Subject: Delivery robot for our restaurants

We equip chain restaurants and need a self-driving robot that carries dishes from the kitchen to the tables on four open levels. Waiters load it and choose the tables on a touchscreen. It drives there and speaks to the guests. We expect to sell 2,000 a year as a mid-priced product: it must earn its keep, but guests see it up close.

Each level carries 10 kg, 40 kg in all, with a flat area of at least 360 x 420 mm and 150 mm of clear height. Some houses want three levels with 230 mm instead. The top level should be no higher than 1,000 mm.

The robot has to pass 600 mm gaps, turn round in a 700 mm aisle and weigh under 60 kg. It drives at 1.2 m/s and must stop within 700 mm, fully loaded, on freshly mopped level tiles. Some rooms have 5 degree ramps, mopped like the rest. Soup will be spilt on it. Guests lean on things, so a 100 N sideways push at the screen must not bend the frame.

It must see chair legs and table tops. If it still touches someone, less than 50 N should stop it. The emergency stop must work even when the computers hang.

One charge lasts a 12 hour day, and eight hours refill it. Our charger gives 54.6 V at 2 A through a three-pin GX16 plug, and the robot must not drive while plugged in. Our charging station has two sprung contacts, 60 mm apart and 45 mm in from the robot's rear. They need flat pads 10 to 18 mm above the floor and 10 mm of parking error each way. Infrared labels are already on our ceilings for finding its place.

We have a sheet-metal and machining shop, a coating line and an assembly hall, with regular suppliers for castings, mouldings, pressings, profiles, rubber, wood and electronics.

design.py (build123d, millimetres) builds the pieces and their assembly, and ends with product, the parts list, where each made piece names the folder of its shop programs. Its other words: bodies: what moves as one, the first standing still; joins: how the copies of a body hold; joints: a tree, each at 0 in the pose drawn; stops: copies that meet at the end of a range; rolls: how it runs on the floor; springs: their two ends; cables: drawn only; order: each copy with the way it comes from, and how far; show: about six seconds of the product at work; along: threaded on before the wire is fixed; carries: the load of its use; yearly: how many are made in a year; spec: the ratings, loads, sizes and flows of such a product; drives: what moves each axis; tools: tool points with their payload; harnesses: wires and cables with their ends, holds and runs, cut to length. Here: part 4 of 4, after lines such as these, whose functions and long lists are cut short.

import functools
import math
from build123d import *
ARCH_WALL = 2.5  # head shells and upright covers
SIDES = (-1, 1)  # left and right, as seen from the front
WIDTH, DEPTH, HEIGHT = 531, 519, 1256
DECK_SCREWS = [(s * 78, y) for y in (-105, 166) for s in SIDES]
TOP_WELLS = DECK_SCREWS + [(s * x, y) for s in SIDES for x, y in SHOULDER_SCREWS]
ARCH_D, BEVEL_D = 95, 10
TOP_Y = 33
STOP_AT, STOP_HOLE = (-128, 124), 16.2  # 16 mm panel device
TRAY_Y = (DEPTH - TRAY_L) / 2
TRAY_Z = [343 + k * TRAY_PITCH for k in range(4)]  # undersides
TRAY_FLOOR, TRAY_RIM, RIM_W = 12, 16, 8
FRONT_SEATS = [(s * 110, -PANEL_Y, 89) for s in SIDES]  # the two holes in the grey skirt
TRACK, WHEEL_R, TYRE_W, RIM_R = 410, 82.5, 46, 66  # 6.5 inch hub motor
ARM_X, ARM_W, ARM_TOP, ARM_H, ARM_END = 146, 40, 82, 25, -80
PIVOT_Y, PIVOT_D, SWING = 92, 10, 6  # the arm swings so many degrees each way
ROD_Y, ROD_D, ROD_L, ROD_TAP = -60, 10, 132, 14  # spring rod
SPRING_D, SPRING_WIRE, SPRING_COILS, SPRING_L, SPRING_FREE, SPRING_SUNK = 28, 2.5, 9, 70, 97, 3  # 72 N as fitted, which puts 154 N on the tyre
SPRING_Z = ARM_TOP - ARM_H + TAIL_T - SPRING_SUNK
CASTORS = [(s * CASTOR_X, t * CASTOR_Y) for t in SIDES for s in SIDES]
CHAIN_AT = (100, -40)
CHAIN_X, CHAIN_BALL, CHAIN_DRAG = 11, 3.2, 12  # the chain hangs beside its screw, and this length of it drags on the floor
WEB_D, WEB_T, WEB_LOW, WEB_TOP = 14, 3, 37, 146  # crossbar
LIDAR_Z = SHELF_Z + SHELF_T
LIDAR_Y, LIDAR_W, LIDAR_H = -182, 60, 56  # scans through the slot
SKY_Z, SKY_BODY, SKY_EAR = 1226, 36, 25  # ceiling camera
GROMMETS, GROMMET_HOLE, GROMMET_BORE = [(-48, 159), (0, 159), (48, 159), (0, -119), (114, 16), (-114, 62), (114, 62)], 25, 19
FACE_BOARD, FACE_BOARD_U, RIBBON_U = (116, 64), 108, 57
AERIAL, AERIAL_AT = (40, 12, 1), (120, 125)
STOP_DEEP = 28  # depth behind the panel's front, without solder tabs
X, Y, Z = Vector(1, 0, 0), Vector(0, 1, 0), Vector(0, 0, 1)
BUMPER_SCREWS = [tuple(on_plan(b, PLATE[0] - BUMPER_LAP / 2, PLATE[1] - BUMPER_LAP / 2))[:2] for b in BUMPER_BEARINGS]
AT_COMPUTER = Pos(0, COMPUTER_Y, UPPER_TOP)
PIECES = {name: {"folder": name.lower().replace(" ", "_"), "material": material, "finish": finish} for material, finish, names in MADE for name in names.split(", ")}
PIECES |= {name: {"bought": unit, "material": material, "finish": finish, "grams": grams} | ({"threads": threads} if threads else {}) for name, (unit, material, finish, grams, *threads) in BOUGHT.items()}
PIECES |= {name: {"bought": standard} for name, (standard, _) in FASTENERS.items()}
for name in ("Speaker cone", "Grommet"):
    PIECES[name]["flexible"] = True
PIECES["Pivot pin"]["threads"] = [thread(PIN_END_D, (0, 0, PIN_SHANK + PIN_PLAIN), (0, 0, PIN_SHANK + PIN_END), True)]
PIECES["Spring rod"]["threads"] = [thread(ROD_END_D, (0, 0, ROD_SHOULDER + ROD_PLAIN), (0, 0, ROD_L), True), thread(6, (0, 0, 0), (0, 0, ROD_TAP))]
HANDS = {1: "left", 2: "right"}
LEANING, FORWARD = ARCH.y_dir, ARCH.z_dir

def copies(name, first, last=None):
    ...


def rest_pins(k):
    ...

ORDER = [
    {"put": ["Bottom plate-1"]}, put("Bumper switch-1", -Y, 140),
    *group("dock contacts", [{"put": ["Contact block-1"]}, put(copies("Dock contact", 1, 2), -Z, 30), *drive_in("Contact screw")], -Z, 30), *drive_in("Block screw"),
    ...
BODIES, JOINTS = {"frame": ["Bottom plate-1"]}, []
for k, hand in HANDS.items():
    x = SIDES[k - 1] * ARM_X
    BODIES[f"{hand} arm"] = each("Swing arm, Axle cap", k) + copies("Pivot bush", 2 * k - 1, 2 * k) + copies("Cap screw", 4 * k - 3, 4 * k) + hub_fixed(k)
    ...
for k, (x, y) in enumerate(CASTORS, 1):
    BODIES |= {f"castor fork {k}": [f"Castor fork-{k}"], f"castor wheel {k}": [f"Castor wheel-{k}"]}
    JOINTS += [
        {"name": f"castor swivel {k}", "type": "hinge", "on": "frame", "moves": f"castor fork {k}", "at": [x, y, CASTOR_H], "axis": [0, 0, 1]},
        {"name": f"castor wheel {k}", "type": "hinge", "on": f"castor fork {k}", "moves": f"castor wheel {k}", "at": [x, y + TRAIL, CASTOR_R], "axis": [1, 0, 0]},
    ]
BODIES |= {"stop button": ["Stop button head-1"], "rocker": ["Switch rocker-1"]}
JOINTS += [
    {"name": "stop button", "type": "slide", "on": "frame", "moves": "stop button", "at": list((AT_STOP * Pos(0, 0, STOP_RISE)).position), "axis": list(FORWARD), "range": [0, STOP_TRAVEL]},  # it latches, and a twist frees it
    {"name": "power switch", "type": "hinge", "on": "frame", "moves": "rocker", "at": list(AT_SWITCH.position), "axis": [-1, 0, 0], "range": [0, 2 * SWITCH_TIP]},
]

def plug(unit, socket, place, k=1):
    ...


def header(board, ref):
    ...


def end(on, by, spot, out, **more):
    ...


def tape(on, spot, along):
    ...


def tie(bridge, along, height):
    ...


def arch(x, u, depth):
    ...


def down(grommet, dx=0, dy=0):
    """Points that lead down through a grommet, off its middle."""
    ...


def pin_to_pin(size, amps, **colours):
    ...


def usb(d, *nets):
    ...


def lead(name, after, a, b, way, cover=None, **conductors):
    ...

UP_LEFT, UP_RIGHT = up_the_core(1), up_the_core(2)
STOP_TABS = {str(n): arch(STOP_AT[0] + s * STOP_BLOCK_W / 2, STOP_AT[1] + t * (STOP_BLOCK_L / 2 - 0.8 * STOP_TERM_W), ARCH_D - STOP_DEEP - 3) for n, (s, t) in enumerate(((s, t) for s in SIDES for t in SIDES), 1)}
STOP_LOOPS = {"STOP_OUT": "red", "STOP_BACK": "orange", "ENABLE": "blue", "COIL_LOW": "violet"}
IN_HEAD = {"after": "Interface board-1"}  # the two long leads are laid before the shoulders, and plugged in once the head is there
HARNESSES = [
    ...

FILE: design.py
    lead("Lidar", "Computer-1", plug("Computer", "lidar", AT_COMPUTER), plug("Lidar", "data", Pos(0, LIDAR_Y, LIDAR_Z)), [115, *down(3, 0, -4), [0, -124, 128]], "twisted", wires=pin_to_pin("AWG26", 0.2, LIDAR_12V="yellow", GND="black", SCAN="green", COMMAND="blue")),
    lead("Head power", "Upper post screw-2", header("Power", "J7"), header("Interface", "J1") | IN_HEAD, [165, [-70, 72, 232], [-110, 40, 212], "bridge", 155, [-170, -45, 194], [-214, -68, 215], *UP_LEFT[1], 185, arch(-205, 76, 76), arch(-160, 94, 45), "bar", 46], "braid",
         holds={"bridge": tie("left", -Y, 2.9), **UP_LEFT[0], "bar": tape("Crossbar-1", arch(-102, 98, WEB_D + WEB_T + 2.7), X) | IN_HEAD},
         wires=pin_to_pin("AWG24", 0.7, HEAD_12V="yellow", GND="black", **STOP_LOOPS)),
    lead("Head data", "Upper post screw-2", plug("Computer", "head", AT_COMPUTER), header("Interface", "J3") | IN_HEAD, [62, "bridge", 135, [190, -54, 194], [218, -68, 218], *UP_RIGHT[1], 185, arch(205, 76, 76), arch(160, 94, 45), "bar", 45],
         holds={"bridge": tie("right", X, 2.4), **UP_RIGHT[0], "bar": tape("Crossbar-1", arch(102, 98, WEB_D + WEB_T + 2.2), -X) | IN_HEAD}, cables=usb(3.8, "VBUS", "LINK_DM", "LINK_DP", "GND")),
    lead("Ceiling camera", "Ceiling camera-1", header("Interface", "J4"), plug("Ceiling camera", "data", Pos(0, TOP_Y, SKY_Z)), [105, arch(52, 140, 62), arch(58, 164, 56)], cables=usb(2.8, "+5V", "CAMERA_DM", "CAMERA_DP", "GND")),
    lead("Touchscreen", "@visor", header("Interface", "J5"), end("Touchscreen-1", "lead", arch(0, RIBBON_U, WEB_D), -FORWARD, row=list(X)), [28], cables=[{"kind": "FFC 24-way 0.5 pitch", "d": 0.3, "from": "a", "to": "b", "amps": 0.2}]),
    lead("Stop", "Head front-1", header("Interface", "J2"), end("Stop button contacts-1", "spade 2.8", arch(*STOP_AT, ARCH_D - STOP_DEEP - 3), FORWARD, pins=STOP_TABS),
         [140, arch(-75, 112, 70), arch(-105, 116, 30)], "twisted", wires=pin_to_pin("AWG24", 0.1, **STOP_LOOPS)),
    lead("Aerial", "Head front-1", header("Interface", "J6") | {"exit": list(-LEANING)}, end("Aerial-1", "lead", arch(AERIAL_AT[0] - AERIAL[0] / 2, AERIAL_AT[1], ARCH_D - ARCH_WALL - AERIAL[2]), -X), [130, arch(34, 98, 40), arch(55, 105, 78)],
         cables=[{"kind": "coax 1.13", "d": 1.13, "from": "a", "to": "b"}]),
]


def turned(angle):
    """A turn on the spot: the wheels run against each other and the castors trail round the middle."""
    wheels = {f"{hand} wheel": -SIDES[k - 1] * angle * TRACK / 2 / WHEEL_R for k, hand in HANDS.items()}
    swivels = {f"castor swivel {k}": math.degrees(math.atan2(-y, -x)) if angle else 0 for k, (x, y) in enumerate(CASTORS, 1)}
    return wheels | swivels


product = {
    "name": "Four-tray restaurant delivery robot",
    "yearly": 2000,
    "pieces": PIECES,
    "bodies": BODIES,
    "joints": JOINTS,
    "joins": [
        *([f"Pivot bush-{n}", f"Swing arm-{(n + 1) // 2}", "press"] for n in range(1, 5)),  # sold oversize for an H7 bore, and drawn as fitted
        *([f"{stop} stop-{k}", f"Spring rod-{k}", "press"] for stop in ("Bump", "Droop") for k in HANDS),
        *([f"Bumper spacer-{n + 1}", "Bumper-1", "press"] for n in range(len(BUMPER_SCREWS))),
        *([f"Driver stud-{n}", "Battery holder-1", "press"] for n in range(1, 5)),  # self-clinching: the sheet flows into ribs and a groove
        *([f"Skirt nut-{n}", "Front bracket-1" if n <= len(FRONT_SEATS) else "Rear panel-1", "press"] for n in range(1, 7)),  # clinched before the powder coat
        *([nut, "Rear panel-1", "press"] for nut in copies("Speaker nut", 1, 8) + copies("Battery stop nut", 1, 2)),  # clinched before the powder coat
        *([pin, f"Upright liner-{k}", "press"] for k in HANDS for pin in rest_pins(k)),  # clinched before the powder coat
        *([f"Screw plug-{n}", "Deck-1" if n <= len(DECK_SCREWS) else f"{'Left' if x < 0 else 'Right'} shoulder-1", "press"] for n, (x, _) in enumerate(TOP_WELLS, 1)),
        *([f"Axle cap-{k}", f"Hub axle-{k}", "clamp"] for k in HANDS),
        *([f"Sensor window-{k}", "Deck-1", "glue"] for k in HANDS),
        *([f"Tray pad-{k}", f"Tray-{k}", "rests"] for k in range(1, 5)),
        *([f"Grommet-{k + 1}", "Upper plate-1", "snap"] for k in range(len(GROMMETS))),
        ["Visor-1", "Head front-1", "glue"], ["Screen film-1", "Visor-1", "glue"], ["Touchscreen-1", "Screen film-1", "glue"],
        ["Top window-1", "Ceiling camera-1", "glue"], ["Bumper switch-1", "Bottom plate-1", "glue"], ["Switch body-1", "Rear panel-1", "snap"],
        ["Battery pad-1", "Battery stop-1", "glue"], ["Aerial-1", "Head rear-1", "glue"],  # both self-adhesive
        ["Charge socket insert-1", "Charge socket-1", "crimp"], ["Charge socket pins-1", "Charge socket insert-1", "press"],  # they come fixed in the socket as it is sold
    ],
    "stops": [{"joint": f"{hand} suspension", "at": end, "between": [f"Swing arm-{k}", f"{stop} stop-{k}"]} for k, hand in HANDS.items() for end, stop in ((-SWING, "Bump"), (SWING, "Droop"))],
    "springs": [{"copy": f"Spring-{k}", "from": [f"{hand} arm", [SIDES[k - 1] * ARM_X, ROD_Y, SPRING_Z]], "to": ["frame", [SIDES[k - 1] * ARM_X, ROD_Y, SPRING_Z + SPRING_L]]} for k, hand in HANDS.items()],
    "drives": [{"joint": f"{hand} wheel", "by": [f"Hub stator-{k}", f"Hub magnets-{k}"], "rated": 7, "peak": 18, "speed": 834, "brake": False} for k, hand in HANDS.items()],  # 834 deg/s is 1.2 m/s
    "rolls": {"along": [0, -1, 0], "wheels": [*([f"{hand} wheel", f"Hub tyre-{k}"] for k, hand in HANDS.items()), *([f"castor wheel {k}", f"Castor wheel-{k}"] for k in range(1, 5))]},
    "tools": [{"on": f"Tray-{k}", "at": [0, TRAY_Y, z + TRAY_FLOOR], "payload_kg": 10} for k, z in enumerate(TRAY_Z, 1)],
    "carries": [{"on": [f"Tray-{k}"], "newtons": 100} for k in range(1, 5)],
    "cables": [{"d": CHAIN_BALL, "finish": "steel", "through": [["frame", [CHAIN_AT[0] + CHAIN_X, CHAIN_AT[1] + y, CHAIN_BALL / 2], [0, 1, 0]] for y in (0, CHAIN_DRAG)]}],  # the antistatic chain's limp end on the floor
    "harnesses": HARNESSES,
    "order": ORDER,
    "show": [
        {"move": {"roll": 500}, "seconds": 1.4},
        {"move": {"roll": 600, "left suspension": -SWING, "right suspension": -SWING}, "seconds": 0.4},
        {"move": {"roll": 700, "left suspension": 0, "right suspension": 0}, "seconds": 0.4},
        {"move": turned(90), "seconds": 1.4},
        {"move": turned(0), "seconds": 1.2},
        {"move": {"roll": 1100}, "seconds": 1.2},
    ],
    "spec": {"size": [WIDTH, DEPTH, HEIGHT], "grams": 52000, "volts": 48, "watts": 40, "run_hours": 12},  # watts: the mean over a shift
}
